I visited an electronics manufacturer that runs its own assembly lines and pays its own fitters. People there push full circuit-board magazines between loaders and unloaders all day. They want a line-following mobile robot that carries one magazine and passes it sideways, over a roller deck, to a station on either side. With their sister plants, count on 200 a year.

**Magazines and stations**
- Magazines are 460 mm long in the direction of transfer, 563 mm high and 350, 380 or 400 mm wide. A full one weighs up to 30 kg.
- All stations have their roller tops 498 mm above the floor, and ours must match within 2 mm.
- The robot may park up to 10 mm off along the line.
- A handover may take 6 s.

**Vehicle**
- At most 650 mm wide and 1,050 mm long, to pass and turn at the ends of the lines.
- At most 100 kg without magazine, the limit of their service lift table.
- 1.0 m/s, one way round a loop, with slopes to 3% and dips and humps to 8 mm.
- An 8-hour shift without anyone plugging it in. Their supply standard is 24 V.

**Hall**
- It is static-controlled, surfaces are wiped with alcohol, and people walk everywhere. ISO 3691-4 applies.
- One person must be able to push a dead robot aside. A fitter must reach the fuses without lifting off the conveyor.

**Money and our shop**
- They would pay about 18,000 euros each, so works cost should stay near 11,000.
- We are a sheet-metal and machine-assembly shop. Our deburring drum takes pieces up to 300 mm, and there are 8,000 euros for tooling in all.

# The design

**What the stations and the floor settle**

Every station stands at 498 mm, so I fix the roller height. A scissor lift would serve other heights, but nobody has them, and it adds a drive and weight. Tubes of 50.8 mm on axes at 473 mm put the tops at 498.4.

The vehicle is about 96 kg, so with a full magazine I reckon with 126 kg. Starting at 0.5 m/s² up a 3% slope, with 2% rolling resistance, takes 126 × (0.5 + 0.29 + 0.20) = 125 N, or 62 N per driven wheel. The other hard cases are an emergency stop and a magazine whose centre is over the last roller, 248 mm from the middle.

I put two driven wheels at mid-length and a castor near each corner, so the robot turns about its own middle. A single steered wheel would save a traction motor but swing the long body wide at the line ends. The castors are fixed to the chassis and set the roller height. With rigid driven wheels, one would hang free in an 8 mm dip, so each driven wheel gets a sprung arm.

Does it tip during a handover? The two springs keep 480 N on the wheels, which leaves 1,236 − 480 = 756 N on the castors. The magazine's 73 N m shifts their resultant by 97 mm. The castors are mounted 212 mm out and touch the floor at least 187 mm out, even when swivelled inward, so it stands. Under a body of 460 mm they could be mounted only 150 mm out, and 28 mm would remain before it tips.

**Keeping both wheels driving**

The arm pivots 155 mm behind the wheel and 54 mm above the floor. A coil spring presses down 110 mm ahead of the axle. With 2.6 mm wire, a 22.4 mm mean diameter and 13 working coils it gives 3.1 N/mm. Compressed by 37 mm it gives about 114 N, or 195 N at the wheel, and the module's own weight brings that to about 240 N. Thrust at the floor takes off 54/155 = 0.35 of itself. At a friction of 0.6 the wheel can therefore pull 0.6 × 240/1.21 = 119 N. An 8 mm dip costs 73 N of wheel load and still leaves 83 N of grip against the 62 needed. Rubber pads end the travel at about 10 mm each way.

The 150 W motor gives 0.48 N m at 3,000 rpm. Through 20:1, at 90% efficiency, that is 8.6 N m at the wheel, where 62 N × 0.075 m = 4.7 is needed. The 150 mm wheel could reach 1.18 m/s and is held to 1.0. An in-line gearmotor does not fit: from the flange to the centreline there are 140 mm, and motor, brake and encoder alone take 125. So the gearbox is right-angled and the motor lies along the vehicle.

The worst wheel load, at the top of the travel under full braking, is about 335/(1 − 0.7 × 0.35) = 444 N. With the 310 N of braking that makes about 540 N on the gearbox shaft, whose bearings are rated for 800 N radial. The maker must confirm that for the shaft's end. The tread's middle lies 37 mm outside the arm's, so the outer bronze bush on the 12 mm pin sees about 1.4 kN, or 10 N/mm², which is modest for a slow swing. The arm and its clevis are milled from 6061. A dowel and a diamond pin locate the clevis on the floor, so the wheel's toe returns after a repair.

**Moving and holding the magazine**

Eight rollers at 71 mm pitch keep six or seven under the 460 mm base while it is aboard. One motor roller drives seven bought idlers through round belts. A second motor roller would shorten the belt chain, but it brings a second driver, and the price aim decides against it. The motor roller's 3 N m is 118 N at the surface, ample for the 15 N that 30 kg take at 5% rolling resistance, at 0.2 m/s.

Braked rollers alone would hold the magazine only by friction. I add a rising blade on each side, 17 mm above the rollers, moved by a self-locking actuator that stays put when power fails. A 30 kg magazine at 0.2 m/s carries 0.6 J. If the stop gives 2 mm, the peak is 600 N. It bends the aluminium square tube under the rails to about 42 N/mm² at its holes, and 6063-T6 yields at 170 or more.

An emergency stop at a friction of 0.7 reaches about 3.5 m/s², and steel rollers hold only about 2.9. Two bars of antistatic acetal therefore guide the magazine's base and take about 30 × 3.5 = 105 N. Lead-ins of 45 mm at 15° catch 12 mm of offset. Three rows of threads set the lane to 354, 384 or 404 mm.

The conveyor stands on a riser of slotted aluminium profile. A welded frame would need a fixture and coating, while profile is sawn, tapped and screwed, which again serves the price. The conveyor's rails are 3 mm stainless. Its tall end plates are aluminium of the same thickness, 2.2 kg for the pair: in stainless they would weigh 6.5 and bring the vehicle to about 100 kg.

**A body for this shop**

The chassis is a 3 mm steel pan folded up into two bulkheads, with castor shelves set by tabs and welded on. The covers are 1.5 mm stainless, bare, because paint would suffer from alcohol and knocks. The deck is 4.8 mm aluminium, about 2.7 kg where steel would be nearly 8. At 200 a year nearly everything flat is laser cut and folded. The big sheets are too long for the drum, so their edges are brushed by 0.3 mm. Tooling money goes mainly to two simple moulds, for the scanner's hood and the rubber treads.

**Stopping for people**

A safety scanner sits low in the nose and sees 75° to each side. From 1.0 m/s down a 3% slope, braking at a friction of 0.6 takes about 0.19 m, which leaves 0.41 m of a 0.6 m field for the reaction time. A foam bumper with 9 mm of stroke and two safety sensors backs it up at 0.3 m/s. Body and bumper are as wide as the conveyor, 584 mm. At 460 mm the conveyor would overhang the bumper by 62 mm on each side, bare, with an unwatched pocket beside the nose. From 20 mm behind the bumper's face on, the scanner sees at least 81 × tan 75° = 302 mm to each side, against 295 mm at the side lamps; behind that, bumper and nose fill the space. The loop runs one way, so the robot never reverses and needs no rear scanner. Two stop buttons and the bumper drop a contactor and close the brakes. A key switch drops it too, but opens the brakes for pushing, from the pack or from a portable one at the tail.

The 24 V, 40 Ah pack holds 960 Wh. With a tenth in reserve that allows 108 W on average for 8 hours. Contacts under the floor take 20 A whenever the robot stands over a charger.

**Leads, assembly and service**

Drives, relay, fuses and controller board are tested on one tray and lowered into the bay. Motor leads loop from the tray to the moving arms. All conveyor leads pass one keyed plug on the deck. The order is: welded chassis, floor sensors, bumper, castors, tray, drive modules through the sides, scanner, battery, covers, deck, riser, conveyor, end plates. The belts are welded round the rollers in place. A hatch between the riser beams opens over fuses and relay, with its screws in line with gaps between the rollers. At the 354 mm setting the front guide stands over the two front screws, so the key has to go in at a slight slant.

**Against the brief**

- **Roller height:** 498.4 mm nominal. Upward, 1.6 mm remain for tolerances, still to be added up. The 2 mm match on real floors is to be tested.
- **Size and mass:** the size is met, at 590 mm of 650 wide over the side lamps and 914 mm of 1,050 long from bumper to rear stop button. The mass isn't shown yet: 96 kg with the leads, against 100, is an estimate. With so little to spare, the pieces' masses are to be added up and the first vehicle is to be weighed.
- **Payload:** the driving force is met by calculation. With the magazine over the last roller 187 − 97 = 90 mm remain before the robot tips. That case is to be tested, as are an emergency stop with a full magazine and the knock on the blades.
- **Magazine widths:** met for one width at a time, because a fitter must reset the guides. If the buyer mixes widths on a loop, the guides have to set themselves.
- **Parking error:** met for taking a magazine in, 12 mm against 10. Passing one out relies on the station's own lead-ins, whose catch the buyer must tell us, and is to be tested.
- **Handover:** met by calculation. The longer way out is 565 mm, or 2.8 s, and lowering and raising the blade adds 1.7 s. That is 4.5 s against 6; roller starts and station signals are to be timed.
- **Speed, slope and dips:** met by calculation. Rolling the castors over 8 mm humps is to be tested. Started against a square edge, one castor needs 0.78 × 189 = 147 N, but creep allows 120: unless the humps prove gentle, larger castors or more force are needed.
- **24 V:** met. The 8-hour shift is to be tested.
- **Static control and wiping:** to be tested. A drag strap earths the chassis.
- **Pushing by one person:** to be tested, since the gearboxes turn too.
- **Fuses:** reached under the conveyor, but no way is shown yet to those inside the battery pack, and its maker must give one; hand room is to be tested.
- **ISO 3691-4:** to be tested. The bumper covers the conveyor's whole width, and no pocket beside the nose is left unwatched. After a halt the robot warns for 2 s and creeps with limited force, but that limit is not safety-rated, and in bends the tail swings out unwatched. Before release both need a rated device, or a risk assessment that spares it.
- **Cost and tooling:** not costed; both are to be priced before release. The single motor roller, the profile riser and the folded sheet serve them.

One repair stays awkward: reaching the servo drives means lifting off conveyor and riser.

design.py (build123d, millimetres) builds the pieces and their assembly, and ends with product, the parts list, where each made piece names the folder of its shop programs. Its other words: bodies: what moves as one, the first standing still; joins: how the copies of a body hold; joints: a tree, each at 0 in the pose drawn; stops: copies that meet at the end of a range; couples: gears, screws, belts and cables; rolls: how it runs on the floor; springs: their two ends; cables: drawn only; order: each copy with the way it comes from, and how far; show: about six seconds of the product at work; along: threaded on before the wire is fixed; carries: the load of its use; yearly: how many are made in a year; spec: the ratings, loads, sizes and flows of such a product; drives: what moves each axis; tools: tool points with their payload. Part 1 of 4:

FILE: design.py
"""Line-following vehicle that carries one circuit-board magazine on a side-transfer roller deck. It drives toward -y."""
import functools
import math

from build123d import *


# Stock
COVER_T, PLATE_T, TRAY_T, FRAME_T, DECK_T, PAD_T = 1.52, 1.9, 2.28, 3.04, 4.76, 12
CLEAR = {3: 3.4, 4: 4.5, 5: 5.5, 6: 6.6, 8: 9}  # ISO 273 clearance holes
WIDE = {4: 6.5, 5: 7, 6: 8}  # holes and slots that take up the tolerance of folded and welded parts
CLINCH = {4: (5.4, 7.9, 2), 5: (6.4, 8.7, 2), 6: (8.7, 11, 4)}  # self-clinching nuts: hole, body, height
PITCH = {3: 0.5, 4: 0.7, 5: 0.8, 6: 1, 8: 1.25, 12: 1}  # M12 is the fine thread
SUNK_D, CLIP_GROOVE, LEAD_IN = 11.2, 1.1, 0.5  # head of an ISO 10642 M5; groove for a DIN 6799 clip; chamfer at a bore
EDGE_BREAK = 0.3  # brushed onto the cut edges of the large sheet pieces
SIDES = (-1, 1)
X, Y, Z = Vector(1, 0, 0), Vector(0, 1, 0), Vector(0, 0, 1)
BASE, HANG = (Align.CENTER, Align.CENTER, Align.MIN), (Align.CENTER, Align.CENTER, Align.MAX)

# Shell
HALF_W, HALF_L, SKIRT_Z, DECK_Z = 292, 365, 25, 260  # as wide as the conveyor, so that nothing overhangs the bumper
NOSE_KNEE, NOSE_RUN, TAIL_KNEE, TAIL_RUN = 187, 140, 198, 74
LINING_X, LINING_Y = HALF_W - COVER_T, HALF_L - COVER_T
LIP, RETURN, RETURN_X = 32, 14, 259
UPRIGHT_SCREWS, UPRIGHT_INSET = (65, 122), 15
NOSE_SCREWS, TAIL_SCREWS = ((48, 22), (144, 22)), ((35, 15), (78, 22))  # along the slope, and under it
WINDOW_W, WINDOW_H, WINDOW_R, WINDOW_Z, TRIM_LAP = 124, 80, 8, 115, 3
PANEL_HOLE = 22.3  # IEC 60947-5-1 panel cut-out
LAMP_X, LAMP_S = (-105, -35, 35, 105), 79
MARKER_Z, MARKER_X, MARKER_Y, MARKER_HOLE = 105, (-200, -135, 135, 200), (-325, -260), 8.2
STAY_X, STAY_Z, STAY_D, STAY_THREAD = 273, 166, 12.7, 15
GRIP_Y, GRIP_Z, GRIP_RIM, GRIP_CUP, GRIP_DEPTH = 240, 182, (175, 62), (150, 44), 15
TOP_RAIL, TOP_RAIL_WALL, TOP_RAIL_X, TOP_RAIL_Z, TOP_RAIL_Y = 25.4, 2, 261, 268, (-220, 287)
DECK_X, DECK_Y = TOP_RAIL_X - 1, (-221, 286)
STRIP_W, STRIP_Y = 18, (-155, DECK_Y[1])

# Chassis
BAY_Y, PAN_X, FLOOR_Z, LEDGE_Y = 190, 286, 27, (-218, 225)
FLOOR_X, SILL_W, SILL_ROOM = 273, 15, 11  # the floor ends 4 short of the side covers' sills
FLOOR_TOP, DECK_UNDER = FLOOR_Z + FRAME_T, DECK_Z - DECK_T
WHEEL_WELL, RIB_X, RIB_L, RIB_H = (136, 74), 110, 140, 65
SHELF_Z, SHELF_X, APRON_X, APRON_Z = 95, 282, 274, 32
SHELF_TOP, APRON_IN = SHELF_Z + FRAME_T, LINING_Y - FRAME_T
TAB_W, TAB_L, TAB_PLAY, SHELF_TAB_X = 16, 2.5, 0.3, 150  # tabs and slots set the welded pieces' heights
DECK_SCREWS, DECK_REAR_SCREWS = [(-165, -206), (0, -206), (165, -206)], [(-71, 208), (71, 208)]
HARNESS_AT, HARNESS_HOLE, SOCKET_SCREWS, SOCKET_THREAD, PLUG_H = (0, -150), 38, 46, (42, 10, 22), 50
HATCH, HATCH_Y, HATCH_LAP, HATCH_SCREW_X = (194, 306), 33, (9, 18), 71  # a driver reaches its screws between the rollers
FRONT_PORTS, REAR_PORT, PORT_HOLE = [(-90, 210), (90, 210)], (170, 205), 50
SHELF_PORT, CHARGE_PORT, SMALL_PORT = (40, -218), (178, 122), 25
CASTOR_X, CASTOR_Y, CASTOR_D, CASTOR_TRAIL, CASTOR_HOLES, CASTOR_PLATE = 212, 260, 75, 25, 45, 3

# Drive modules
WHEEL_D, WHEEL_W, TRACK, HUB_D, HUB_BOSS, HUB_RIM = 150, 40, 380, 126, 34, 6
AXLE_Z = WHEEL_D / 2
# Leading arms on low pivots: braking presses the wheels down, and driving cannot jack the nose up
ARM_X, ARM_T, ARM_H, ARM_BOSS, ARM_TAIL, ARM_OVERHANG, PIVOT_Y, PIVOT_Z, POST_Y = 140, 25.4, 66, 32, 20, 14, 155, 54, -110
PIVOT_DROP = PIVOT_Z - AXLE_Z
FLANGE, PILOT, BOLT_CIRCLE = 60, 50, 70  # 60 mm servo flange
SHAFT_D, SHAFT_FROM, SHAFT_TO, KEY, KEY_L = 16, 20, 50, 5, 22  # DIN 6885 key
HUB_L, KEYWAY_TO = SHAFT_TO - SHAFT_FROM + 1, SHAFT_D / 2 + 2.3
HUB_FACES = [TRACK / 2 + k * WHEEL_W / 2 - ARM_X - SHAFT_FROM for k in SIDES]
MOTOR_X, MOTOR_Y, MOTOR_L, BRAKE_L, ENCODER_L, GEAR_RATIO = 55, 50, 68, 32, 25, 20
PIN_D, PIN_PLAY, PIN_HEAD, BUSH_D, BUSH_L, BUSH_FLANGE = 12, 0.05, (17, 3), 16, 12, 2
CLEVIS_W, CLEVIS_L, CLEVIS_H, CLEVIS_FLOOR, CLEVIS_HOLES, CLEVIS_THREAD = 57.15, 50.8, 38, 6, (43.5, 34), 14.5
DOWEL_D, DOWEL_L, DOWEL_OUT, DOWEL_SEAT, DOWEL_PLAY = 6, 12, 3, 10, 0.03  # an ISO 2338 pin and a diamond pin set each wheel's toe
DIAMOND_LAND, DIAMOND_W = 1, 5  # its lands look fore and aft, and let the distance of the holes stray by 0.09 either way
DIAMOND_SHANK, DIAMOND_TIGHT = 8, 0.025  # s6 in H7; the shank's shoulder lies on the floor, which shuts it in
CLEVIS_GAP = ARM_T + 2 * BUSH_FLANGE + 0.4
ARM_MID = ARM_X + ARM_T / 2
PIN_GROOVE, PIN_GROOVE_W, PIN_L = CLEVIS_W + 0.5, 1.2, CLEVIS_W + 5
POST_D, POST_FLATS, POST_FOOT_H, POST_EYE = 8, 19.05, 13, 14
SPRING_WIRE, SPRING_D, SPRING_COILS, SPRING_FITTED, SPRING_FREE = 2.6, 25, 13, 80, 117  # with the module's weight, 240 N on each wheel
SPRING_Z = AXLE_Z + ARM_TAIL / 2
CAP_D, CAP_T, CAP_BORE, SLEEVE_D, SLEEVE_L, STOP_PAD = 28, 6, 8.5, 18, 58, (8.4, 18, 3.04)
CAP_Z, SWING = SPRING_Z + SPRING_FITTED, 3.9

# Bumper
BUMPER_Y, BUMPER_Z, BUMPER_BEVEL, BUMPER_GAP = -452, (36, 78), (27, 4), 12
CARRIER_Y = -HALF_L - BUMPER_GAP
GUIDE_X, GUIDE_Z, GUIDE_W, GUIDE_H, GUIDE_L, GUIDE_SCREWS, GUIDE_BORE, GUIDE_POCKET = 251, 57, 46, 25.4, 31.75, 31, 9.8, (15, 8)
GUIDE_SLOT = 10.8  # the bore is wider than high, so that a knock on one corner cannot jam the bar
ROD_D, ROD_GROOVE = 9.525, -CARRIER_Y - APRON_IN + GUIDE_L
ROD_L, ROD_THREAD, GUIDE_THREAD = ROD_GROOVE + 4, 13, 18
BUFFER_WIRE, BUFFER_D, BUFFER_COILS, BUFFER_FREE = 1.2, 14, 7, 34
BUFFER_FITTED = -CARRIER_Y - APRON_IN + GUIDE_POCKET[1]
SWITCH_X, BUMPER_STOP_X = 118, (-212, -80, 80, 212)  # the bar stops on screw heads on both sides of each switch
SHOULDER, SHOULDER_HEAD, SHOULDER_THREAD = (8, 1.7), (14, 2.5), 8  # the nose cover slides down behind these heads
BUMPER_STROKE = BUMPER_GAP + COVER_T - SHOULDER[1] - SHOULDER_HEAD[1]

# Scanner and floor sensors
SCANNER, SCANNER_HEAD, SCANNER_SLOT = (114, 70, 78), 72, (-13, 11)  # case; round window, and the slot that it looks through
SCANNER_AXIS, SCANNER_INSET = 40, 13  # the mirror's axis, from the case's back and behind the nose cover: it sees 75 degrees to each side
HOOD_WALL, HOOD_DEPTH, HOOD_DRAFT, SCANNER_FOOT_X, SCANNER_FOOT_Y = 2.5, SCANNER_AXIS + SCANNER_INSET, 1.5, 45, -292
SCANNER_SCREWS, SCANNER_PLUG = [(-25, 0), (25, 0)], (0, 18)
SCANNER_HOLES = [(16, SCANNER_PLUG)] + [(CLEAR[4], at) for at in SCANNER_SCREWS]
LINE_Y, LINE_SCREWS, TAG_Y, TAG_SCREWS, FLOOR_SENSOR_Z, FLOOR_BRACKET_SCREWS = -255, 45, -217, 18, 42, [(-45, 70), (45, 70)]

# Supply and electronics
BATTERY, BATTERY_AT, BATTERY_PADS, BATTERY_PAD = (320, 130, 120), (-20, 259), (-90, 70), (40, 120, 5)
PAD_SQUEEZED = 8.5  # the straps press the pack into its foam pads
BATTERY_Z, GAUGE_Z = SHELF_TOP + PAD_SQUEEZED, 110
STRAP_W, STRAP_FOOT, STRAP_SCREW, STRAP_Y = 28, 26, 16, (213, 305)
# The contacts look down through the floor, and run forward onto the charger's sprung brushes
CHARGE_BLOCK, CHARGE_Y, CONTACT_X, CHARGE_SCREW_X, CONTACT_D, CONTACT_H, CONTACT_STEM = (150, 50.8, 15.875), -110, 32, 66, 40, 15, 30
CONTACT_HOLE, CONTACT_PLAIN, CONTACT_RAMP, TAIL_FIX_X, TAIL_FIX_Z = 8.2, 12, (7, 4), (-190, -65, 65, 190), 60
ISOLATOR_AT, BRAKE_SWITCH_AT, SERVICE_AT, ANTENNA_X, ANTENNA_S, DRAG_Z, DRAG_TAIL = (178, 160), (178, 118), (105, 118), 175, 55, 60, 40
TRAY_X, TRAY_Y, TRAY_Z, TRAY_FLANGE, TRAY_EAR, TRAY_SCREW, TRAY_LUG = 132, 185, 135, 15, (150, 25), (140, 173), 24  # 2 clear of each bulkhead
TRAY_TOP = TRAY_Z + TRAY_T
DRIVE_X, DRIVE_Y, DRIVE_SIZE, DRIVE_HOLES, TRAY_PORT_Y = 63, -140, (118, 75, 34), (108, 50), -72
BOARD, BOARD_Y, STANDOFF_H = (160, 100, 1.6), 5, 8
BOARD_HOLES = [(x, s * 45) for x in (-75, 0, 75) for s in SIDES]
BOARD_Z = TRAY_Z + STANDOFF_H
DIN_Y, DIN_L, DIN_SCREWS, DIN_H = 125, 250, (-119, 119), 7.5  # EN 60715 rail, 35 x 7.5
DIN_UNITS = {"Radio": (-88, 30, 80), "Converter": (-54, 32, 80), "Safety relay": (-13, 45, 90), "Terminal block": (32, 40, 45),
             "Fuse holder": (65, 24, 65), "Contactor": (96, 36, 65)}  # x, width, height
BUZZER_X, BUZZER_EARS, BUZZER_PORT_X, JUNCTION, JUNCTION_Y = -70, 42, -112, (86, 30, 20), -249
SOCKETS = {"lamps": (-54, -42), "line": (-32, -42), "scanner": (-14, -42), "top": (14, -42), "drives": (33, -42), "tag": (52, -42),
           "radio": (-60, 42), "power": (-40, 42), "safety": (-22, 42), "battery": (62, 42), "buzzer": (-72, 15)}  # plugs on the controller board

# Riser
PROFILE, SLOT, SLOT_LIP, CORE = 30, 8.2, 2.2, 6.8  # 30 series profile, slot 8
RISER_X, RISER_TOP, END_THREAD, KEY_HOLE = 115, DECK_Z + 2 * PROFILE, 20, 6
SLOT_Z = (DECK_Z + PROFILE / 2, DECK_Z + 1.5 * PROFILE)
RISER_SIDE = RISER_X + PROFILE / 2
GUSSET, GUSSET_L, GUSSET_Y, GUSSET_HOLE_Y = 68, 56, -218, -175
MOUNT_HOLE = SLOT_Z[1] - DECK_Z
LUG_Y, LUG_W, LUG_FOOT, LUG_SCREW = 208, 40, 32, 20

# Conveyor
PLATE_X, PLATE_Y, PLATE_Z = 292, (-232, 416), (320, 516)
RAIL_W, RAIL_Z = 42, (445, PLATE_Z[1] - FRAME_T)
WEB_Y = (PLATE_Y[0] + RAIL_W, PLATE_Y[1] - RAIL_W)
SPAN, MID_Y = WEB_Y[1] - WEB_Y[0], sum(WEB_Y) / 2
TIE_Y = (WEB_Y[0] - PROFILE / 2, WEB_Y[1] + PROFILE / 2)
POST_L = RAIL_Z[0] - RISER_TOP
PLATE_SCREW_X, FLANGE_LINE, PLATE_CORNER = (-265, -100, 100, 265), 22, 4
BUTTON_X, BUTTON_Z = 203, 400
REAR_BUTTON_X = -70  # the second stop button is reached from behind and from the left
ROLLERS, ROLLER_PITCH, ROLLER_Z, ROLLER_D, ROLLER_WALL, MOTOR_ROLLER = 8, 71, 473, 50.8, 1.5, 3
ROLLER_X = [ROLLER_PITCH * (k - (ROLLERS - 1) / 2) for k in range(ROLLERS)]
IDLER_X = [x for k, x in enumerate(ROLLER_X) if k != MOTOR_ROLLER]
HEAD_FROM, HEAD_TO, END_FLOAT, GROOVES, GROOVE_W, GROOVE_ROOT, BELT_D = 4, 72, 0.2, (35, 63), 5, 40, 4.8
AXLE_D, AXLE_HEX, AXLE_END, HEX_HOLE = 15, 11, 7, 11.2
EYE_X, EYE_Z, EYE_BRACKET_W, EYE_FOOT, EYE_SHELF, EYE_SCREWS, EYE_LEAD_X, EYE_LEAD_HOLE = 187, 556, 28, 24, 22, 16, 140, 10
EYE_Y = PLATE_Y[0] + 3 + EYE_FOOT
DRIVER_X, IO_X, BOX_SIZE, RAIL_PORT = -55, 55, (86, 30, 34), 14

# Load stops
STOP_X, STOP_INSET, STOP_LIFT, STOP_Z = (-213, 284), 45, 25, 415
BLADE_L, BLADE_H, BLADE_LIP = 300, 75, 12
STOP_D, STOP_BORE, STOP_L, STOP_THREAD, STOP_PIN_Y = 12.7, 13, 82, 12, (-75, 75)
STOP_TUBE, STOP_WALL, STOP_TOP, STOP_REACH, STOP_ACCESS = 25.4, 3.175, 410, SPAN / 2 + RAIL_W - 6, 11
STOP_BEAM_X = [x - s * STOP_INSET for s, x in zip(SIDES, STOP_X)]
STOP_UNDER, SPACER_H, STOP_BEAM_SCREWS = STOP_TOP - STOP_TUBE, RAIL_Z[0] - STOP_TOP, [s * (SPAN / 2 + RAIL_W - FLANGE_LINE) for s in SIDES]
BARREL_D, BARREL_TIGHT, BARREL_COLLAR, BARREL_L = 18, 0.06, (22, 3), 55
ACTUATOR_D, ACTUATOR_L, ACTUATOR_SCREWS, PUSH_ROD_D, PUSH_ROD_TOP = 34, 100, 46, 10, STOP_Z - STOP_UNDER
LINK_Y, LINK_SCREWS = -100, 32
GUARD_H, GUARD_BACK, GUARD_GAP, GUARD_SCREW_Y = 55, 18, 3.5, (-120, 120)  # no gap to blade or roller is wider than 5

# Gap sensors look across the lane at the magazine's base: at the left edge, and just inside each blade
GAP_INSET, GAP_Z, GAP_WINDOW, GAP_SENSOR, GAP_TOP, GAP_SCREW_DROP = 4, 502, 7, (14, 11, 34), 4.5, (12, 24)
GAP_X = (GAP_INSET - STOP_X[1], STOP_X[0] + GAP_INSET, STOP_X[1] - GAP_INSET)

# Magazine: 50 slots at 10 pitch, the first 34 above its underside
MAG, MAG_AT, MAG_PLATE, MAG_WALL_Z = (460, 350, 563), (43, 70), 11, (29, 529)
MAG_Z = ROLLER_Z + ROLLER_D / 2
MAG_POST_Y, MAG_POST_T, MAG_POST_W, MAG_RIVETS = 160, 14, (16, 12, 10), range(30, 530, 61)
MAG_TWIN_RIVET, MAG_LUGS = 387, (76, 258, 440)
MAG_POSTS = [(x, -MAG_POST_Y, w) for x, w in ((-198, 16), (-23, 12), (143, 12), (210, 10))]  # x, y, width
MAG_POSTS += [(x, MAG_POST_Y, w) for x, w in ((-203, 16), (0, 12), (203, 16))]

# Lane guides hold the magazine's base when the vehicle brakes; they lie between the stops, and their arms between the rollers
LANE_X, LANE_W, LANE_BAR, LANE_LIFT = sum(STOP_X) / 2, MAG[1] + 4, (400, 50.8, 12.7), 3.5
LANE_LEAD, LANE_ANGLE, LANE_EDGE, LANE_THREAD = 45, 15, 15, 8
LANE_MAGAZINES = (MAG[1], 380, 400)  # each guide has a pair of threads for each of these widths of magazine
LANE_ROWS = [(width - max(LANE_MAGAZINES)) / 2 - LANE_EDGE for width in LANE_MAGAZINES]
LANE_SCREW_Y = LANE_ROWS[0]
LANE_ARM_W, LANE_ARMS, LANE_TAB_Z, LANE_FIX_Z = 20, [k * 1.5 * ROLLER_PITCH for k in SIDES], 484, 494
LANE_Y, LANE_TOP = [MAG_AT[1] + e * LANE_W / 2 for e in SIDES], MAG_Z + LANE_LIFT + LANE_BAR[2]


def on(at, along=Z, across=None):
    """A place whose z points along."""
    along = Vector(along)
    return Location(Plane(at, x_dir=across or (Y if abs(along.X) > 0.9 else X), z_dir=along))


def grid(across, along):
    return [(i * across / 2, j * along / 2) for i in SIDES for j in SIDES]


def strip(points, t):
    """Section of folded sheet: the points follow one face, the metal lies to their left, and each bend has an inner radius of t."""
    points = [Vector(*p) for p in points]
    normals = [Z.cross(b - a).normalized() for a, b in zip(points, points[1:])]
    pairs = list(zip([normals[0], *normals], [*normals, normals[-1]]))
    far = [p + (m + n) * (t / (1 + m.dot(n))) for p, (m, n) in zip(points, pairs)]
    with BuildSketch() as section:
        Polygon(*points, *far[::-1], align=None)
        for p, q, (m, n) in list(zip(points, far, pairs))[1:-1]:
            outer, inner = (p, q) if m.cross(n).Z > 0 else (q, p)
            fillet(section.vertices().sort_by_distance(inner)[0], t)
            fillet(section.vertices().sort_by_distance(outer)[0], 2 * t)
    return section.sketch


def turned(profile):
    """Half section of a round piece from (diameter, z) corners, in the XZ plane."""
    with BuildSketch(Plane.XZ) as section:
        Polygon(*[(d / 2, z) for d, z in profile], align=None)
    return section.sketch


def holes(d, depth, points, along=Z):
    """Holes of that depth, entering the faces at the points."""
    with Locations(*[on(p, along) for p in points]):
        Hole(d / 2, depth)


def mouths(builder, d):
    """The round edges of that diameter."""
    return builder.edges().filter_by(GeomType.CIRCLE).filter_by(lambda edge: abs(2 * edge.radius - d) < 0.001)


def break_edges(builder, t, size):
    """Breaks the square edges round the outline of a sheet of thickness t, on both faces; size 0 leaves them as cut."""
    normals = {}
    for face in builder.faces():
        for edge in face.outer_wire().edges():
            normals.setdefault(edge, []).append(face.normal_at(edge @ 0.5))
    square = [edge for edge, pair in normals.items() if len(pair) == 2 and abs(pair[0].dot(pair[1])) < 0.01]
    if size:
        chamfer([edge for edge in square if abs(edge.length - t) > 0.001], size)


def tapped(d, depth, points, along=Z):
    """Blind tapped holes in a face that looks along: the thread, and the tap drill three pitches deeper."""
    core, deep = round(d - PITCH[d] + 0.01, 1), depth + 3 * PITCH[d]
    with Locations(*[on(p, along) for p in points]):
        Cylinder(d / 2, depth, align=HANG, mode=Mode.SUBTRACT)
        Cylinder(core / 2, deep, align=HANG, mode=Mode.SUBTRACT)
        with Locations((0, 0, -deep)):
            Cone(0, core / 2, core * 0.18, align=HANG, mode=Mode.SUBTRACT)


def slope(knee, run):
    """The sloping face of an end cover that looks toward -y: origin on the knee, y up the slope, z outward."""
    return Plane((0, -HALF_L, knee), x_dir=X, z_dir=(0, knee - DECK_Z, run))


NOSE_SLOPE, TAIL_SLOPE = slope(NOSE_KNEE, NOSE_RUN), slope(TAIL_KNEE, TAIL_RUN)
ABOUT = Rot(0, 0, 180)
FLANGE_HOLES = [(x / math.sqrt(2), y / math.sqrt(2)) for x, y in grid(BOLT_CIRCLE, BOLT_CIRCLE)]
CASTORS = grid(2 * CASTOR_X, 2 * CASTOR_Y)
CASTOR_SCREWS = [(x + u, y + v) for x, y in CASTORS for u, v in grid(CASTOR_HOLES, CASTOR_HOLES)]
CLEVIS_SCREWS = [(s * ARM_MID + u, PIVOT_Y + v) for s in SIDES for u, v in grid(*CLEVIS_HOLES)]
CLEVIS_SEATS = [(d, (k * CLEVIS_HOLES[0] / 2, 0, 0)) for d, k in zip((DOWEL_D, DIAMOND_SHANK), SIDES)]
CLEVIS_DOWELS = [(s * ARM_MID + k * CLEVIS_HOLES[0] / 2, PIVOT_Y) for s in SIDES for k in SIDES]
TRAY_SCREWS = grid(2 * TRAY_SCREW[0], 2 * TRAY_SCREW[1])
HATCH_SCREWS = [(x, HATCH_Y + y) for x, y in grid(2 * HATCH_SCREW_X, HATCH[1] - HATCH_LAP[1])]
DECK_SOCKET_SCREWS = [(HARNESS_AT[0] + x, HARNESS_AT[1] + y) for x, y in grid(SOCKET_SCREWS, SOCKET_SCREWS)]
GUIDE_SCREW_X = [s * GUIDE_X + k * GUIDE_SCREWS / 2 for s in SIDES for k in SIDES]
STRAP_SCREW_X = [BATTERY_AT[0] + s * (BATTERY[0] / 2 + STRAP_SCREW) for s in SIDES]
DRIVE_SCREWS = [(s * DRIVE_X + u, DRIVE_Y + v) for s in SIDES for u, v in grid(*DRIVE_HOLES)]
BUZZER_SCREW_X = [BUZZER_X + k * BUZZER_EARS / 2 for k in SIDES]
FLOOR_SENSOR_SCREWS = [(s * x, y) for s in SIDES for x, y in ((LINE_SCREWS, LINE_Y), (TAG_SCREWS, TAG_Y))]
RAIL_SCREWS = [(x, DIN_Y) for x in DIN_SCREWS]
BOARD_SCREWS = [(u, BOARD_Y + v) for u, v in BOARD_HOLES]
BOX_SCREW_X = [x + k * (BOX_SIZE[0] / 2 - 6) for x in (DRIVER_X, IO_X) for k in SIDES]
JUNCTION_SCREW_X = [k * (JUNCTION[0] / 2 - 6) for k in SIDES]
EYE_SCREW_X = [s * EYE_X + k * EYE_SCREWS / 2 for s in SIDES for k in SIDES]
EYE_FOOT_Y = EYE_Y - EYE_FOOT + 9
GAP_SCREWS = [(x, GAP_Z - drop) for x in GAP_X for drop in GAP_SCREW_DROP]
LANE_ARM_X = [LANE_X + x for x in LANE_ARMS]


def cover_screws(knee, run, on_slope):
    """(y, z) of the screws that tie a side cover to an end cover that looks toward -y."""
    found = [slope(knee, run).from_local_coords((0, s, -under)) for s, under in on_slope]
    return [(UPRIGHT_INSET - HALF_L, z) for z in UPRIGHT_SCREWS] + [(p.Y, p.Z) for p in found]


SIDE_SCREWS = cover_screws(NOSE_KNEE, NOSE_RUN, NOSE_SCREWS) + [(-y, z) for y, z in cover_screws(TAIL_KNEE, TAIL_RUN, TAIL_SCREWS)]


# ---------------------------------------------------------------- Chassis

def make_chassis_pan(edge_break=EDGE_BREAK):
    """Floor of the drive bay, folded up into two bulkheads with ledges for the deck."""
    ledge = DECK_UNDER - FRAME_T
    section = strip([(LEDGE_Y[0], ledge), (-BAY_Y, ledge), (-BAY_Y, FLOOR_Z), (BAY_Y, FLOOR_Z), (BAY_Y, ledge), (LEDGE_Y[1], ledge)], FRAME_T)
    with BuildPart() as pan:
        extrude(Plane.YZ * section, PAN_X, both=True)
        for s in SIDES:
            with Locations((s * (TOP_RAIL_X + 20), 0, TOP_RAIL_Z - TOP_RAIL)):
                Box(40, 2 * HALF_L, 40, align=BASE, mode=Mode.SUBTRACT)
            with Locations((s * (FLOOR_X + 20), 0, FLOOR_Z)):
                Box(40, 2 * HALF_L, SILL_ROOM, align=BASE, mode=Mode.SUBTRACT)
            with BuildSketch(Plane.XY.offset(FLOOR_Z)):
                with Locations((s * (WHEEL_WELL[0] + 80), 0)):  # open to the side, where the wheel goes in
                    RectangleRounded(160, 2 * WHEEL_WELL[1], 8)
            extrude(amount=FRAME_T, mode=Mode.SUBTRACT)
            with BuildSketch(Plane.XZ.offset(-BAY_Y)):
                with Locations((s * (HALF_W - GRIP_DEPTH + 17), GRIP_Z)):
                    RectangleRounded(40, GRIP_CUP[1] + 10, 4)
            extrude(amount=FRAME_T, mode=Mode.SUBTRACT)
        with BuildSketch(Plane.XZ):
            with Locations(*[(s * x, z + FRAME_T / 2) for s in SIDES for x, z in ((SHELF_TAB_X, SHELF_Z), (TRAY_SCREW[0], TRAY_Z - FRAME_T))]):
                Rectangle(TAB_W + TAB_PLAY, FRAME_T + TAB_PLAY)
        extrude(amount=BAY_Y, both=True, mode=Mode.SUBTRACT)
        holes(CLEAR[6], FRAME_T, [(x, y, FLOOR_Z) for x, y in CLEVIS_SCREWS])
        holes(DOWEL_D + DOWEL_PLAY, FRAME_T, [(x, y, FLOOR_Z) for x, y in CLEVIS_DOWELS])
        holes(CONTACT_D + 8, FRAME_T, [(s * CONTACT_X, CHARGE_Y, FLOOR_Z) for s in SIDES])
        holes(CLEAR[5], FRAME_T, [(s * CHARGE_SCREW_X, CHARGE_Y, FLOOR_Z) for s in SIDES])
        holes(POST_D + 0.4, FRAME_T, [(s * ARM_MID, POST_Y, FLOOR_Z) for s in SIDES])
        holes(PORT_HOLE, FRAME_T, [(x, -BAY_Y, z) for x, z in FRONT_PORTS] + [(REAR_PORT[0], BAY_Y, REAR_PORT[1])], Y)
        holes(CLEAR[6], FRAME_T, [(s * STAY_X, -BAY_Y, STAY_Z) for s in SIDES], Y)
        holes(SMALL_PORT, FRAME_T, [(CHARGE_PORT[0], BAY_Y, CHARGE_PORT[1])], Y)
        holes(CLINCH[5][0], FRAME_T, [(x, -BAY_Y, z) for x, z in FLOOR_BRACKET_SCREWS] + [(0, BAY_Y, DRAG_Z)], Y)
        holes(CLINCH[4][0], FRAME_T, [(x, BAY_Y, DRAG_Z) for x in BUZZER_SCREW_X], Y)
        holes(RAIL_PORT, FRAME_T, [(BUZZER_PORT_X, BAY_Y, DRAG_Z)], Y)
        holes(CLINCH[5][0], FRAME_T, [(x, y, DECK_UNDER) for x, y in DECK_SCREWS + DECK_REAR_SCREWS])
        holes(CLINCH[6][0], FRAME_T, [(s * (RISER_SIDE + LUG_SCREW), LUG_Y, DECK_UNDER) for s in SIDES])
        break_edges(pan, FRAME_T, edge_break)
    return pan.part


def make_floor_rib():
    """Stiffens the floor beside a spring; x runs from the bulkhead, and the corner clears the bend."""
    with BuildPart() as rib:
        with BuildSketch():
            Polygon((8, 0), (RIB_L, 0), (RIB_L, 8), (15, RIB_H), (0, RIB_H), (0, 8), align=None)
        extrude(amount=FRAME_T)
    return rib.part


def make_tray_lug():
    """Its tab is plug welded in a bulkhead; y runs from there into the bay."""
    with BuildPart() as lug:
        with BuildSketch() as outline:
            Rectangle(TRAY_LUG, TRAY_LUG, align=(Align.CENTER, Align.MIN))
            fillet(outline.vertices().group_by(Axis.Y)[-1], 3)
            Rectangle(TAB_W, TAB_L, align=(Align.CENTER, Align.MAX))
        extrude(amount=FRAME_T)
        holes(CLINCH[5][0], FRAME_T, [(0, BAY_Y - FRAME_T - TRAY_SCREW[1], 0)])
    return lug.part


def shelf(end):
    """A castor shelf with its sides and its apron folded down; end is -1 at the front."""
    low, neck = SHELF_Z - 35, LINING_Y - 12
    across = strip([(SHELF_X, low), (SHELF_X, SHELF_TOP), (-SHELF_X, SHELF_TOP), (-SHELF_X, low)], FRAME_T)
    apron = strip([(end * LINING_Y, APRON_Z), (end * LINING_Y, SHELF_TOP), (end * neck, SHELF_TOP)][::end], FRAME_T)
    with BuildPart() as blank:
        extrude(Plane.XZ.offset(-end * BAY_Y) * across, neck - BAY_Y, dir=end * Y)
        extrude(Plane.YZ * apron, APRON_X, both=True)
        with Locations(*[(s * SHELF_TAB_X, end * (BAY_Y - TAB_L / 2), SHELF_Z) for s in SIDES]):
            Box(TAB_W, TAB_L, FRAME_T, align=BASE)
        holes(CLINCH[6][0], FRAME_T, [(x, y, SHELF_Z) for x, y in CASTOR_SCREWS if y * end > 0])
    return blank.part


def make_front_shelf(edge_break=EDGE_BREAK):
    blank = shelf(-1)
    with BuildPart() as front:
        add(blank)
        with Locations((0, -HALF_L, WINDOW_Z - WINDOW_H / 2 - HOOD_WALL - 1)):
            Box(WINDOW_W + 2 * HOOD_WALL + 2, 2 * (HOOD_DEPTH + HOOD_WALL + 4), 40, align=BASE, mode=Mode.SUBTRACT)
        holes(GUIDE_POCKET[0] + 1, FRAME_T, [(s * GUIDE_X, -LINING_Y, GUIDE_Z) for s in SIDES], Y)
        holes(CLEAR[5], FRAME_T, [(x, -LINING_Y, GUIDE_Z) for x in GUIDE_SCREW_X], Y)
        holes(CLINCH[5][0], FRAME_T, [(x, -LINING_Y, GUIDE_Z) for x in BUMPER_STOP_X], Y)
        holes(12, FRAME_T, [(s * SWITCH_X, -LINING_Y, GUIDE_Z) for s in SIDES], Y)  # M12 x 1
        holes(CLINCH[5][0], FRAME_T, [(s * SCANNER_FOOT_X, SCANNER_FOOT_Y, SHELF_Z) for s in SIDES])
        holes(CLINCH[4][0], FRAME_T, [(x, JUNCTION_Y, SHELF_Z) for x in JUNCTION_SCREW_X])
        holes(SMALL_PORT, FRAME_T, [(s * SHELF_PORT[0], SHELF_PORT[1], SHELF_Z) for s in SIDES])
        break_edges(front, FRAME_T, edge_break)
    return front.part


def make_rear_shelf(edge_break=EDGE_BREAK):
    blank = shelf(1)
    with BuildPart() as rear:
        add(blank)
        holes(CLINCH[5][0], FRAME_T, [(x, LINING_Y, TAIL_FIX_Z) for x in TAIL_FIX_X], Y)
        holes(CLINCH[5][0], FRAME_T, [(x, y, SHELF_Z) for x in STRAP_SCREW_X for y in STRAP_Y])
        break_edges(rear, FRAME_T, edge_break)
    return rear.part


def make_top_rail():
    with BuildPart() as rail:
        with BuildSketch():
            RectangleRounded(TOP_RAIL, TOP_RAIL, TOP_RAIL_WALL)
            Rectangle(TOP_RAIL - 2 * TOP_RAIL_WALL, TOP_RAIL - 2 * TOP_RAIL_WALL, mode=Mode.SUBTRACT)
        extrude(amount=TOP_RAIL_Y[1] - TOP_RAIL_Y[0])
    return rail.part


def make_rail_plug():
    shank = TOP_RAIL - 2 * TOP_RAIL_WALL + 0.08
    with BuildPart() as plug:
        with BuildSketch():
            RectangleRounded(TOP_RAIL, TOP_RAIL, TOP_RAIL_WALL)
        extrude(amount=3)
        Box(shank, shank, 12, align=HANG)
        Box(17, 17, 12, align=HANG, mode=Mode.SUBTRACT)
    return plug.part


def make_grommet(hole, wall, bore=None):
    """Open rubber grommet; the wall lies from z = 0 up."""
    bore, rim = bore or hole - 6, hole + (4 if hole > 20 else 1.6)
    section = turned([(bore, -2), (rim, -2), (rim, 0), (hole, 0), (hole, wall), (rim, wall), (rim, wall + 2), (bore, wall + 2)])
    with BuildPart() as grommet:
        revolve(section, Axis.Z)
    return grommet.part


def make_castor_plate():
    with BuildPart() as plate:
        with BuildSketch():
            RectangleRounded(60, 60, 6)
            with Locations(*grid(CASTOR_HOLES, CASTOR_HOLES)):
                Circle(CLEAR[6] / 2, mode=Mode.SUBTRACT)
        extrude(amount=-CASTOR_PLATE)
        revolve(turned([(0, -3), (14, -3), (14, -14.1), (26, -14.1), (26, -17), (0, -17)]), Axis.Z)
    return plate.part


def make_castor_fork():
    drop = CASTOR_D / 2 - SHELF_Z
    with BuildPart() as fork:
        with BuildSketch(Plane.YZ):
            with BuildLine():
                Polyline((CASTOR_TRAIL - 8, drop - 6), (-20, -18), (-20, -10), (22, -10), (CASTOR_TRAIL + 10, drop))
                ThreePointArc((CASTOR_TRAIL + 10, drop), (CASTOR_TRAIL, drop - 10), (CASTOR_TRAIL - 8, drop - 6))
            make_face()
        extrude(amount=15.5, both=True)
        with Locations((0, 0, -14)):
            Box(26, 100, 70, align=HANG, mode=Mode.SUBTRACT)
        revolve(turned([(14, -3.1), (42, -3.1), (46, -6), (46, -14), (14, -14)]), Axis.Z)
        Cylinder(7.05, 20, align=HANG, mode=Mode.SUBTRACT)
        with Locations(on((0, CASTOR_TRAIL, drop), X)):
            Cylinder(4, 31)
    return fork.part


def make_castor_wheel():
    with BuildPart() as wheel:
        Cylinder(CASTOR_D / 2, 25)
        fillet(wheel.edges().filter_by(GeomType.CIRCLE), 5)
        Hole(4.05)
    return wheel.part


# ---------------------------------------------------------------- Covers

def cover_lip(length, mitre):
    """A side flange along z, folded from a face at y = 0 toward +y; its corner at z = length is mitred to clear the next one."""
    section = strip([(-6, 0), (0, 0), (0, LIP)], COVER_T)
    with BuildPart() as lip:
        extrude(section, length, dir=Z)
        with BuildSketch(Plane.YZ):
            Polygon((5, length), (LIP, length - mitre), (LIP, length), align=None)
        extrude(amount=COVER_T, both=True, mode=Mode.SUBTRACT)
    return lip.part


def end_cover(knee, run, on_slope):
    """An upright and a slope with a return along the top and four side flanges; it looks toward -y."""
    face, length, gap = slope(knee, run), math.hypot(run, DECK_Z - knee), 4
    spot = lambda s, under=0: tuple(face.from_local_coords((0, s, -under)))[1:]
    mitre = LIP * math.tan(math.atan2(run, DECK_Z - knee) / 2) - 2
    low, high = knee - gap - SKIRT_Z - 6, length - gap
    upright_lip, slope_lip = cover_lip(low, mitre), cover_lip(high, mitre)
    skin = strip([spot(length), spot(0), (-HALF_L, SKIRT_Z)], COVER_T)
    top = strip([spot(length, RETURN), spot(length), spot(length - 8)], COVER_T)
    with BuildPart() as cover:
        extrude(Plane.YZ * skin, LINING_X - 5, both=True)
        with Locations(face.location * Pos(0, length, 0)):
            Box(2 * (RETURN_X + 2), 12, 10, mode=Mode.SUBTRACT)
        extrude(Plane.YZ * top, RETURN_X, both=True)
        lips = [Pos(LINING_X, -HALF_L, SKIRT_Z + 6) * upright_lip, face.location * on((-LINING_X, length, 0), -Y, -X) * slope_lip]
        add(lips)
        mirror(lips, Plane.YZ)
        holes(CLINCH[4][0], COVER_T, [(s * LINING_X, y, z) for s in SIDES for y, z in cover_screws(knee, run, on_slope)], X)
    return cover.part


def make_nose_cover(edge_break=EDGE_BREAK):
    blank = end_cover(NOSE_KNEE, NOSE_RUN, NOSE_SCREWS)
    with BuildPart() as nose:
        add(blank)
        with BuildSketch(Plane.XZ.offset(HALF_L)):  # behind the bumper the window runs down to the edge, so that the cover lifts past the scanner
            with Locations((0, SKIRT_Z)):
                RectangleRounded(WINDOW_W, 2 * (WINDOW_Z - SKIRT_Z) + WINDOW_H, WINDOW_R)
        extrude(amount=-COVER_T, mode=Mode.SUBTRACT)
        holes(PANEL_HOLE, COVER_T, [NOSE_SLOPE.from_local_coords((x, LAMP_S)) for x in LAMP_X], NOSE_SLOPE.z_dir)
        holes(MARKER_HOLE, COVER_T, [(x, -HALF_L, MARKER_Z) for x in MARKER_X], Y)
        holes(CLEAR[6], COVER_T, [(s * STAY_X, -HALF_L, STAY_Z) for s in SIDES], Y)
        with BuildSketch(Plane.XZ.offset(HALF_L)):  # notches let it lift off with the bumper in place
            for places, width, over in (((-GUIDE_X, GUIDE_X), GUIDE_W, 9), ((-SWITCH_X, SWITCH_X), 16, 9), (BUMPER_STOP_X, SHOULDER[0] + 1.5, 5)):
                with Locations(*[(x, SKIRT_Z) for x in places]):
                    RectangleRounded(width, 2 * (GUIDE_Z + over - SKIRT_Z), 4)
        extrude(amount=-COVER_T, mode=Mode.SUBTRACT)
        break_edges(nose, COVER_T, edge_break)
    return nose.part


def make_window_trim():
    """It edges the window's top and sides, down to the bumper."""
    with BuildPart() as trim:
        with BuildSketch():
            with Locations((0, -WINDOW_H / 2)):
                RectangleRounded(WINDOW_W + 2 * TRIM_LAP, 2 * (WINDOW_H + TRIM_LAP), WINDOW_R + TRIM_LAP)
                RectangleRounded(WINDOW_W - 2 * TRIM_LAP, 2 * (WINDOW_H - TRIM_LAP), WINDOW_R - TRIM_LAP, mode=Mode.SUBTRACT)
            with Locations((0, -WINDOW_H / 2 - TRIM_LAP)):
                Rectangle(2 * WINDOW_W, 2 * WINDOW_H, align=(Align.CENTER, Align.MAX), mode=Mode.SUBTRACT)
        extrude(amount=COVER_T)
    return trim.part


def make_tail_cover(edge_break=EDGE_BREAK):
    blank = end_cover(TAIL_KNEE, TAIL_RUN, TAIL_SCREWS)
    with BuildPart() as tail:
        add(blank)
        holes(CLEAR[5], COVER_T, [(x, -HALF_L, TAIL_FIX_Z) for x in TAIL_FIX_X], Y)
        holes(PANEL_HOLE, COVER_T, [(-x, -HALF_L, z) for x, z in (ISOLATOR_AT, BRAKE_SWITCH_AT, SERVICE_AT)], Y)
        holes(12.5, COVER_T, [TAIL_SLOPE.from_local_coords((-ANTENNA_X, ANTENNA_S))], TAIL_SLOPE.z_dir)
        break_edges(tail, COVER_T, edge_break)
    return tail.part


def make_right_cover(edge_break=EDGE_BREAK):
    foot = SKIRT_Z + 6
    sill = strip([(HALF_W - SILL_W, SKIRT_Z), (HALF_W, SKIRT_Z), (HALF_W, foot)], COVER_T)
    with BuildPart() as side:
        with BuildSketch(Plane.YZ.offset(LINING_X)):
            Polygon((-HALF_L, foot - 1), (HALF_L, foot - 1), (HALF_L, TAIL_KNEE), (HALF_L - TAIL_RUN, DECK_Z), (NOSE_RUN - HALF_L, DECK_Z), (-HALF_L, NOSE_KNEE),
                    align=None)
            with Locations((GRIP_Y, GRIP_Z)):
                SlotOverall(GRIP_CUP[0] + 0.6, GRIP_CUP[1] + 0.6, mode=Mode.SUBTRACT)
            with Locations(*[(y, z) for y, z in SIDE_SCREWS if y < 0]):
                Circle(CLEAR[4] / 2, mode=Mode.SUBTRACT)
            with Locations(*[(y, z) for y, z in SIDE_SCREWS if y > 0]):
                SlotOverall(WIDE[4], CLEAR[4], mode=Mode.SUBTRACT)
            with Locations(*[(y, MARKER_Z) for y in MARKER_Y]):
                Circle(MARKER_HOLE / 2, mode=Mode.SUBTRACT)
        extrude(amount=COVER_T, dir=X)
        extrude(Plane.XZ * sill, LINING_Y - 1, both=True)
        break_edges(side, COVER_T, edge_break)
    return side.part


def make_left_cover(edge_break=EDGE_BREAK):
    right = make_right_cover(edge_break)
    with BuildPart() as side:
        mirror(right, Plane.YZ)
    return side.part


def make_grip():
    with BuildPart() as grip:
        with BuildSketch():
            SlotOverall(*GRIP_RIM)
        extrude(amount=2)
        chamfer(grip.edges().group_by(Axis.Z)[-1], 1.2)
        with BuildSketch():
            SlotOverall(*GRIP_CUP)
        extrude(amount=-GRIP_DEPTH)
        with BuildSketch(Plane.XY.offset(2)):
            SlotOverall(GRIP_CUP[0] - 2, GRIP_CUP[1] - 2)
        extrude(amount=-GRIP_DEPTH - 1, mode=Mode.SUBTRACT)
    return grip.part


def make_nose_stay():
    length = LINING_Y - BAY_Y
    with BuildPart() as stay:
        Cylinder(STAY_D / 2, length, align=BASE)
        chamfer(stay.edges().filter_by(GeomType.CIRCLE), 0.5)
        tapped(6, STAY_THREAD, [(0, 0, length)])
        tapped(6, STAY_THREAD, [(0, 0, 0)], -Z)
    return stay.part


def make_deck(edge_break=EDGE_BREAK):
    with BuildPart() as deck:
        with BuildSketch():
            with Locations((0, sum(DECK_Y) / 2)):
                RectangleRounded(2 * DECK_X, DECK_Y[1] - DECK_Y[0], 3)
            with Locations(HARNESS_AT):
                Circle(HARNESS_HOLE / 2, mode=Mode.SUBTRACT)
            with Locations((0, HATCH_Y)):
                RectangleRounded(HATCH[0] - 2 * HATCH_LAP[0], HATCH[1] - 2 * HATCH_LAP[1], 10, mode=Mode.SUBTRACT)
        extrude(amount=-DECK_T)
        holes(CLINCH[4][0], DECK_T, [(x, y, 0) for x, y in HATCH_SCREWS + DECK_SOCKET_SCREWS])
        holes(CLINCH[6][0], DECK_T, [(s * (RISER_SIDE + MOUNT_HOLE), GUSSET_HOLE_Y, 0) for s in SIDES])
        holes(WIDE[6], DECK_T, [(s * (RISER_SIDE + LUG_SCREW), LUG_Y, 0) for s in SIDES])
        holes(WIDE[5], DECK_T, [(x, y, 0) for x, y in DECK_REAR_SCREWS])
        with Locations(*DECK_SCREWS):
            CounterSinkHole(CLEAR[5] / 2, SUNK_D / 2, DECK_T, 90)
        break_edges(deck, DECK_T, edge_break)
    return deck.part


def make_deck_hatch():
    """Opens the bay over the fuses, the relay and the board, with the conveyor in place"""
    with BuildPart() as hatch:
        with BuildSketch():
            RectangleRounded(*HATCH, 6)
        extrude(amount=TRAY_T)
        holes(CLEAR[4], TRAY_T, [(x, y - HATCH_Y, 0) for x, y in HATCH_SCREWS])
    return hatch.part


def make_deck_socket():
    """All the conveyor's leads part here"""
    (d, _, high), pilot = SOCKET_THREAD, HARNESS_HOLE - 0.4
    with BuildPart() as socket:
        with BuildSketch():
            RectangleRounded(SOCKET_SCREWS + 10, SOCKET_SCREWS + 10, 5)
        extrude(amount=4)
        revolve(turned([(0, -DECK_T), (pilot, -DECK_T), (pilot, 0), (d, 0), (d, high), (0, high)]), Axis.Z)
        holes(CLEAR[4], 4, [(x, y, 0) for x, y in grid(SOCKET_SCREWS, SOCKET_SCREWS)])
    return socket.part


def make_deck_plug():
    d, low, high = SOCKET_THREAD
    with BuildPart() as plug:
        revolve(turned([(d, low), (d + 8, low), (d + 8, high + 6), (d, high + 8), (d - 2, PLUG_H), (0, PLUG_H), (0, high), (d, high)]), Axis.Z)
    return plug.part


def make_edge_strip():
    with BuildPart() as edge:
        with BuildSketch():
            RectangleRounded(STRIP_W, STRIP_Y[1] - STRIP_Y[0], 3)
        extrude(amount=COVER_T)
    return edge.part


def make_lamp_body(bezel=25):
    section = turned([(0, -32), (18, -32), (18, -20), (22, -20), (22, 0), (bezel, 0), (bezel, 1), (bezel - 3, 2.5), (bezel - 8, 2.5), (bezel - 8, 1), (bezel - 6, 1),
                      (bezel - 6, 0), (0, 0)])
    with BuildPart() as body:
        revolve(section, Axis.Z)
    return body.part


def make_lens(d=17, h=4):
    with BuildPart() as lens:
        Cylinder(d / 2, h, align=BASE)
        fillet(lens.edges().sort_by(Axis.Z)[-1], 1.4)
        Cylinder(d / 2 + 1, 1, align=BASE)
    return lens.part


def make_marker_lamp():
    with BuildPart() as lamp:
        revolve(turned([(0, -18), (6, -18), (6, -12), (8, -12), (8, 0), (10, 0), (10, 1), (6, 2.5), (0, 3)]), Axis.Z)
    return lamp.part


def make_stop_button():
    with BuildPart() as button:
        revolve(turned([(0, -16), (22, -16), (22, 0), (46, 0), (46, 3), (38, 12), (34, 18), (0, 18)]), Axis.Z)
        with Locations((0, 0, -16)):
            Box(15, 15, 28, align=HANG)
    return button.part


def make_mushroom():
    with BuildPart() as head:
        revolve(turned([(0, 18), (28, 18), (28, 28), (38, 30), (38, 46), (0, 46)]), Axis.Z)
        fillet(head.edges().filter_by(GeomType.CIRCLE).sort_by(Axis.Z)[-1], 6)
    return head.part


# ---------------------------------------------------------------- Bumper and front sensors

def bumper_section():
    deep, high = CARRIER_Y - DECK_T - BUMPER_Y, (BUMPER_Z[1] - BUMPER_Z[0]) / 2
    with BuildSketch() as section:
        Polygon((0, -high), (0, high), (BUMPER_BEVEL[0] - deep, high), (-deep, high - BUMPER_BEVEL[1]), (-deep, -high), align=None)
        fillet(section.vertices().group_by(Axis.X)[0], 2)
    return section.sketch


def make_bumper_pad():
    with BuildPart() as pad:
        extrude(Plane.YZ * bumper_section(), HALF_W, both=True)
    return pad.part

def make_bumper_carrier(edge_break=EDGE_BREAK):
    with BuildPart() as carrier:
        with BuildSketch():
            RectangleRounded(2 * HALF_W, BUMPER_Z[1] - BUMPER_Z[0], 2)
        extrude(amount=-DECK_T)
        with Locations(*[(s * GUIDE_X, 0) for s in SIDES]):
            CounterSinkHole(CLEAR[5] / 2, SUNK_D / 2, DECK_T, 90)
        break_edges(carrier, DECK_T, edge_break)
    return carrier.part


def make_bumper_rod():
    a, b = ROD_GROOVE, ROD_GROOVE + CLIP_GROOVE
    section = turned([(0, 0), (ROD_D - 1, 0), (ROD_D, 0.5), (ROD_D, a), (8, a), (8, b), (ROD_D, b), (ROD_D, ROD_L - 0.5), (ROD_D - 1, ROD_L), (0, ROD_L)])
    with BuildPart() as rod:
        revolve(section, Axis.Z)
        tapped(5, ROD_THREAD, [(0, 0, 0)], -Z)
    return rod.part


def make_guide_block():
    with BuildPart() as block:
        Box(GUIDE_W, GUIDE_H, GUIDE_L, align=HANG)
        Hole(GUIDE_POCKET[0] / 2, GUIDE_POCKET[1])
        chamfer(mouths(block, GUIDE_POCKET[0]).sort_by(Axis.Z)[-1], LEAD_IN)
        with BuildSketch():
            SlotOverall(GUIDE_SLOT, GUIDE_BORE)
        extrude(amount=-GUIDE_L, mode=Mode.SUBTRACT)
        tapped(5, GUIDE_THREAD, [(k * GUIDE_SCREWS / 2, 0, 0) for k in SIDES])
    return block.part


def make_bumper_spring():
    return make_ring(BUFFER_D - 2 * BUFFER_WIRE, BUFFER_D, BUFFER_FITTED)


def make_shoulder_screw():
    """Its shoulder seats on z = 0"""
    (neck, low), (head, thick), end = SHOULDER, SHOULDER_HEAD, -SHOULDER_THREAD
    with BuildPart() as screw:
        revolve(turned([(0, end), (4, end), (5, end + 0.5), (5, 0), (neck, 0), (neck, low), (head, low), (head, low + thick), (0, low + thick)]), Axis.Z)
        with BuildSketch(Plane.XY.offset(low + thick)):
            RegularPolygon(1.5, 6, major_radius=False)
        extrude(amount=-thick, mode=Mode.SUBTRACT)
    return screw.part


def make_bumper_switch():
    with BuildPart() as switch:
        revolve(turned([(0, -42), (9, -42), (9, -34), (12, -34), (12, 0), (0, 0)]), Axis.Z)
    return switch.part


def hood_cup(wall):
    """The room behind the window, grown by wall."""
    with BuildPart() as cup:
        with BuildSketch():
            RectangleRounded(WINDOW_W + 2 * wall, WINDOW_H + 2 * wall, WINDOW_R + wall)
        extrude(amount=-HOOD_DEPTH - wall, taper=HOOD_DRAFT)
        fillet(cup.edges().group_by(Axis.Z)[0], 1.5 + wall)
    return cup.part


def make_scanner_hood():
    """Black lining of the window, open at z = 0."""
    outside, inside = hood_cup(HOOD_WALL), hood_cup(0)
    with BuildPart() as hood:
        add(outside)
        add(inside, mode=Mode.SUBTRACT)
        for d, (x, y) in SCANNER_HOLES:
            holes(d, HOOD_WALL, [(x, y, -HOOD_DEPTH)])
    return hood.part


def make_scanner_bracket():
    back = HOOD_DEPTH + HOOD_WALL - LINING_Y
    section = strip([(back, WINDOW_Z + 32), (back, SHELF_TOP), (SCANNER_FOOT_Y + 8, SHELF_TOP)], PLATE_T)
    with BuildPart() as bracket:
        extrude(Plane.YZ * section, SCANNER_FOOT_X + 10, both=True)
        holes(CLEAR[5], PLATE_T, [(s * SCANNER_FOOT_X, SCANNER_FOOT_Y, SHELF_TOP) for s in SIDES])
        for d, (x, y) in SCANNER_HOLES:
            holes(d, PLATE_T, [(x, back, WINDOW_Z + y)], Y)
    return bracket.part


def make_scanner():
    """Its back is at z = 0. The round window looks along +z, from a slot between the case's brow and chin, which stand proud of the nose."""
    (width, _, depth), (low, high) = SCANNER, SCANNER_SLOT
    with BuildPart() as scanner:
        Box(*SCANNER, align=BASE)
        fillet(scanner.edges().filter_by(Axis.Z) + scanner.edges().group_by(Axis.Z)[-1], 3)
        with BuildSketch(on((0, low, SCANNER_AXIS), Y)):
            Rectangle(2 * width, depth, align=(Align.CENTER, Align.MAX))
            Circle(SCANNER_HEAD / 2, mode=Mode.SUBTRACT)
        extrude(amount=high - low, mode=Mode.SUBTRACT)
        with Locations(SCANNER_PLUG):
            Cylinder(6, 14, align=HANG)
        holes(4, 9, [(x, y, 0) for x, y in SCANNER_SCREWS])
    return scanner.part


def make_floor_sensor_bracket():
    section = strip([(LINE_Y - 12, FLOOR_SENSOR_Z), (-BAY_Y, FLOOR_SENSOR_Z), (-BAY_Y, 82)], PLATE_T)
    with BuildPart() as bracket:
        extrude(Plane.YZ * section, 60, both=True)
        holes(CLEAR[5], PLATE_T, [(x, -BAY_Y, z) for x, z in FLOOR_BRACKET_SCREWS], Y)
        holes(CLEAR[4], PLATE_T, [(x, y, FLOOR_SENSOR_Z) for x, y in FLOOR_SENSOR_SCREWS])
    return bracket.part


def make_floor_sensor(length, width, screws):
    with BuildPart() as sensor:
        with BuildSketch():
            RectangleRounded(length, width, 3)
        extrude(amount=-22)
        holes(4, 9, [(s * screws, 0, 0) for s in SIDES])
    return sensor.part


# ---------------------------------------------------------------- Drive modules

def make_swing_arm():
    """x runs from the spring past the axle to the pivot. Both faces are alike, so that it serves either side."""
    tip, heel = POST_Y - ARM_OVERHANG, PIVOT_Y + ARM_BOSS / 2
    nose = [(-ARM_H / 2, ARM_H / 2), (POST_Y + 30, ARM_TAIL / 2), (tip, ARM_TAIL / 2)]
    with BuildPart() as arm:
        with BuildSketch() as outline:
            Polygon((heel, PIVOT_DROP - ARM_BOSS / 2), (heel, PIVOT_DROP + ARM_BOSS / 2 - 3), (ARM_H / 2, ARM_H / 2), *nose, *[(x, -y) for x, y in nose[::-1]],
                    align=None)
            fillet(outline.vertices().filter_by_position(Axis.X, POST_Y, heel + 1), 12)
            fillet(outline.vertices().group_by(Axis.X)[0], 2)
        extrude(amount=ARM_T, dir=Z)
        holes(PILOT, ARM_T, [(0, 0, 0)])
        holes(BUSH_D, ARM_T, [(PIVOT_Y, PIVOT_DROP, 0)])
        chamfer(mouths(arm, PILOT) + mouths(arm, BUSH_D), LEAD_IN)
        holes(CLEAR[5], ARM_T, [(x, y, 0) for x, y in FLANGE_HOLES])
        holes(POST_EYE, ARM_TAIL, [(POST_Y, 0, ARM_T / 2)], Y)
    return arm.part


def make_clevis():
    with BuildPart() as clevis:
        Box(CLEVIS_W, CLEVIS_L, CLEVIS_H, align=BASE)
        with Locations((0, 0, CLEVIS_FLOOR)):
            Box(CLEVIS_GAP, CLEVIS_L, CLEVIS_H, align=BASE, mode=Mode.SUBTRACT)
        chamfer(clevis.edges().filter_by(Axis.Y).group_by(Axis.Z)[-1].sort_by(Axis.X)[1:3], 1)
        holes(PIN_D, CLEVIS_W, [(0, 0, PIVOT_Z - FLOOR_TOP)], X)
        chamfer(mouths(clevis, PIN_D).sort_by(Axis.X)[-1], LEAD_IN)
        tapped(6, CLEVIS_THREAD, [(x, y, 0) for x, y in grid(*CLEVIS_HOLES)], -Z)
        for d, at in CLEVIS_SEATS:
            holes(d, DOWEL_SEAT, [at])
            holes(d - 0.2, DOWEL_SEAT + 1, [at])
    return clevis.part


def make_pivot_pin():
    d, (head, high), a, b = PIN_D - PIN_PLAY, PIN_HEAD, -PIN_GROOVE, -PIN_GROOVE - PIN_GROOVE_W
    section = turned([(0, high), (head - 1, high), (head, high - 0.5), (head, 0), (d, 0), (d, a), (9, a), (9, b), (d, b), (d, 1 - PIN_L), (d - 2, -PIN_L),
                      (0, -PIN_L)])
    with BuildPart() as pin:
        revolve(section, Axis.Z)
    return pin.part


def make_pivot_bush():
    outside, end = BUSH_D + 0.04, BUSH_FLANGE - BUSH_L  # s7
    with BuildPart() as bush:
        revolve(turned([(PIN_D, BUSH_FLANGE), (22, BUSH_FLANGE), (22, 0), (outside, 0), (outside, end), (PIN_D, end)]), Axis.Z)
    return bush.part


def make_post_foot():
    """A tall nut that locks the spring's bolt to the floor, and carries the lower travel pad."""
    return make_nut(POST_D, POST_FLATS, POST_FOOT_H)


def make_travel_pad():
    return make_ring(*STOP_PAD)


def make_suspension_spring():
    return make_ring(SPRING_D - 2 * SPRING_WIRE, SPRING_D, SPRING_FITTED)


def make_spring_cap():
    section = turned([(CAP_BORE, CAP_T), (CAP_D - 1, CAP_T), (CAP_D, CAP_T - 0.5), (CAP_D, 0), (SLEEVE_D, 0), (SLEEVE_D, 0.5 - SLEEVE_L), (SLEEVE_D - 1, -SLEEVE_L),
                      (CAP_BORE + 2 * LEAD_IN, -SLEEVE_L), (CAP_BORE, LEAD_IN - SLEEVE_L)])
    with BuildPart() as cap:
        revolve(section, Axis.Z)
    return cap.part


def output_outline(play):
    return [(0, -72 - play), (30 + play, -72 - play), (30 + play, -50 - play), (44 + play, -50 - play), (44 + play, play - 25), (22 + play, play - 25),
            (22 + play, SHAFT_FROM)]


def input_outline(play):
    return [(0, 4 - 40 * play), (30 + play, 4 - 40 * play), (30 + play, 24 - play), (36 + play, 24 - play), (36 + play, 30 + play), (24 + play, 30 + play),
            (24 + play, 50 + play), (0, 50 + play)]


def make_gearbox_housing():
    """The output flange is at z = 0; the motor's flange looks toward +x."""
    inlet = on((MOTOR_Y, 0, MOTOR_X - ARM_X), -X)
    with BuildPart() as housing:
        with BuildSketch():
            RectangleRounded(FLANGE, FLANGE, 4)
        extrude(amount=-12)
        revolve(turned([(0, -55), (FLANGE - 2, -55), (FLANGE - 2, 0), (PILOT - 0.03, 0), (PILOT - 0.03, 7), (40, 8), (40, SHAFT_FROM - 1), (0, SHAFT_FROM - 1)]),
                Axis.Z)
        with BuildSketch(inlet):
            RectangleRounded(FLANGE, FLANGE, 4)
        extrude(amount=FLANGE / 2 + MOTOR_Y)
        revolve(turned(output_outline(0.1) + [(0, SHAFT_FROM)]), Axis.Z, mode=Mode.SUBTRACT)
        revolve(inlet * turned(input_outline(0.1)), Axis(inlet.position, X), mode=Mode.SUBTRACT)
        holes(PILOT, 3.5, [inlet.position], X)
        holes(5, 12, [(x, y, 0) for x, y in FLANGE_HOLES])
        holes(5, 12, [(MOTOR_Y, y, MOTOR_X - ARM_X + z) for y, z in FLANGE_HOLES], X)
    return housing.part


def make_gearbox_output():
    with BuildPart() as output:
        revolve(turned(output_outline(0) + [(SHAFT_D - 0.02, SHAFT_FROM), (SHAFT_D - 0.02, SHAFT_TO - 0.5), (SHAFT_D - 1, SHAFT_TO), (0, SHAFT_TO)]), Axis.Z)
        with BuildSketch(on((SHAFT_D / 2 - 3, 0, (SHAFT_FROM + SHAFT_TO) / 2), X, Z)):
            SlotOverall(KEY_L, KEY)
        extrude(amount=KEY, mode=Mode.SUBTRACT)
        holes(5, 13, [(0, 0, SHAFT_TO)])
    return output.part


def make_key():
    with BuildPart() as key:
        with BuildSketch():
            SlotOverall(KEY_L, KEY)
        extrude(amount=KEY)
    return key.part


def motor_shaft_section():
    with BuildSketch() as section:
        Circle(7)
        with Locations((6.5, 0)):
            Rectangle(KEY, KEY)
    return section.sketch


def make_gearbox_input():
    with BuildPart() as pinion:
        revolve(turned(input_outline(0)), Axis.Z)
        extrude(motor_shaft_section(), 27, mode=Mode.SUBTRACT)
    return pinion.part
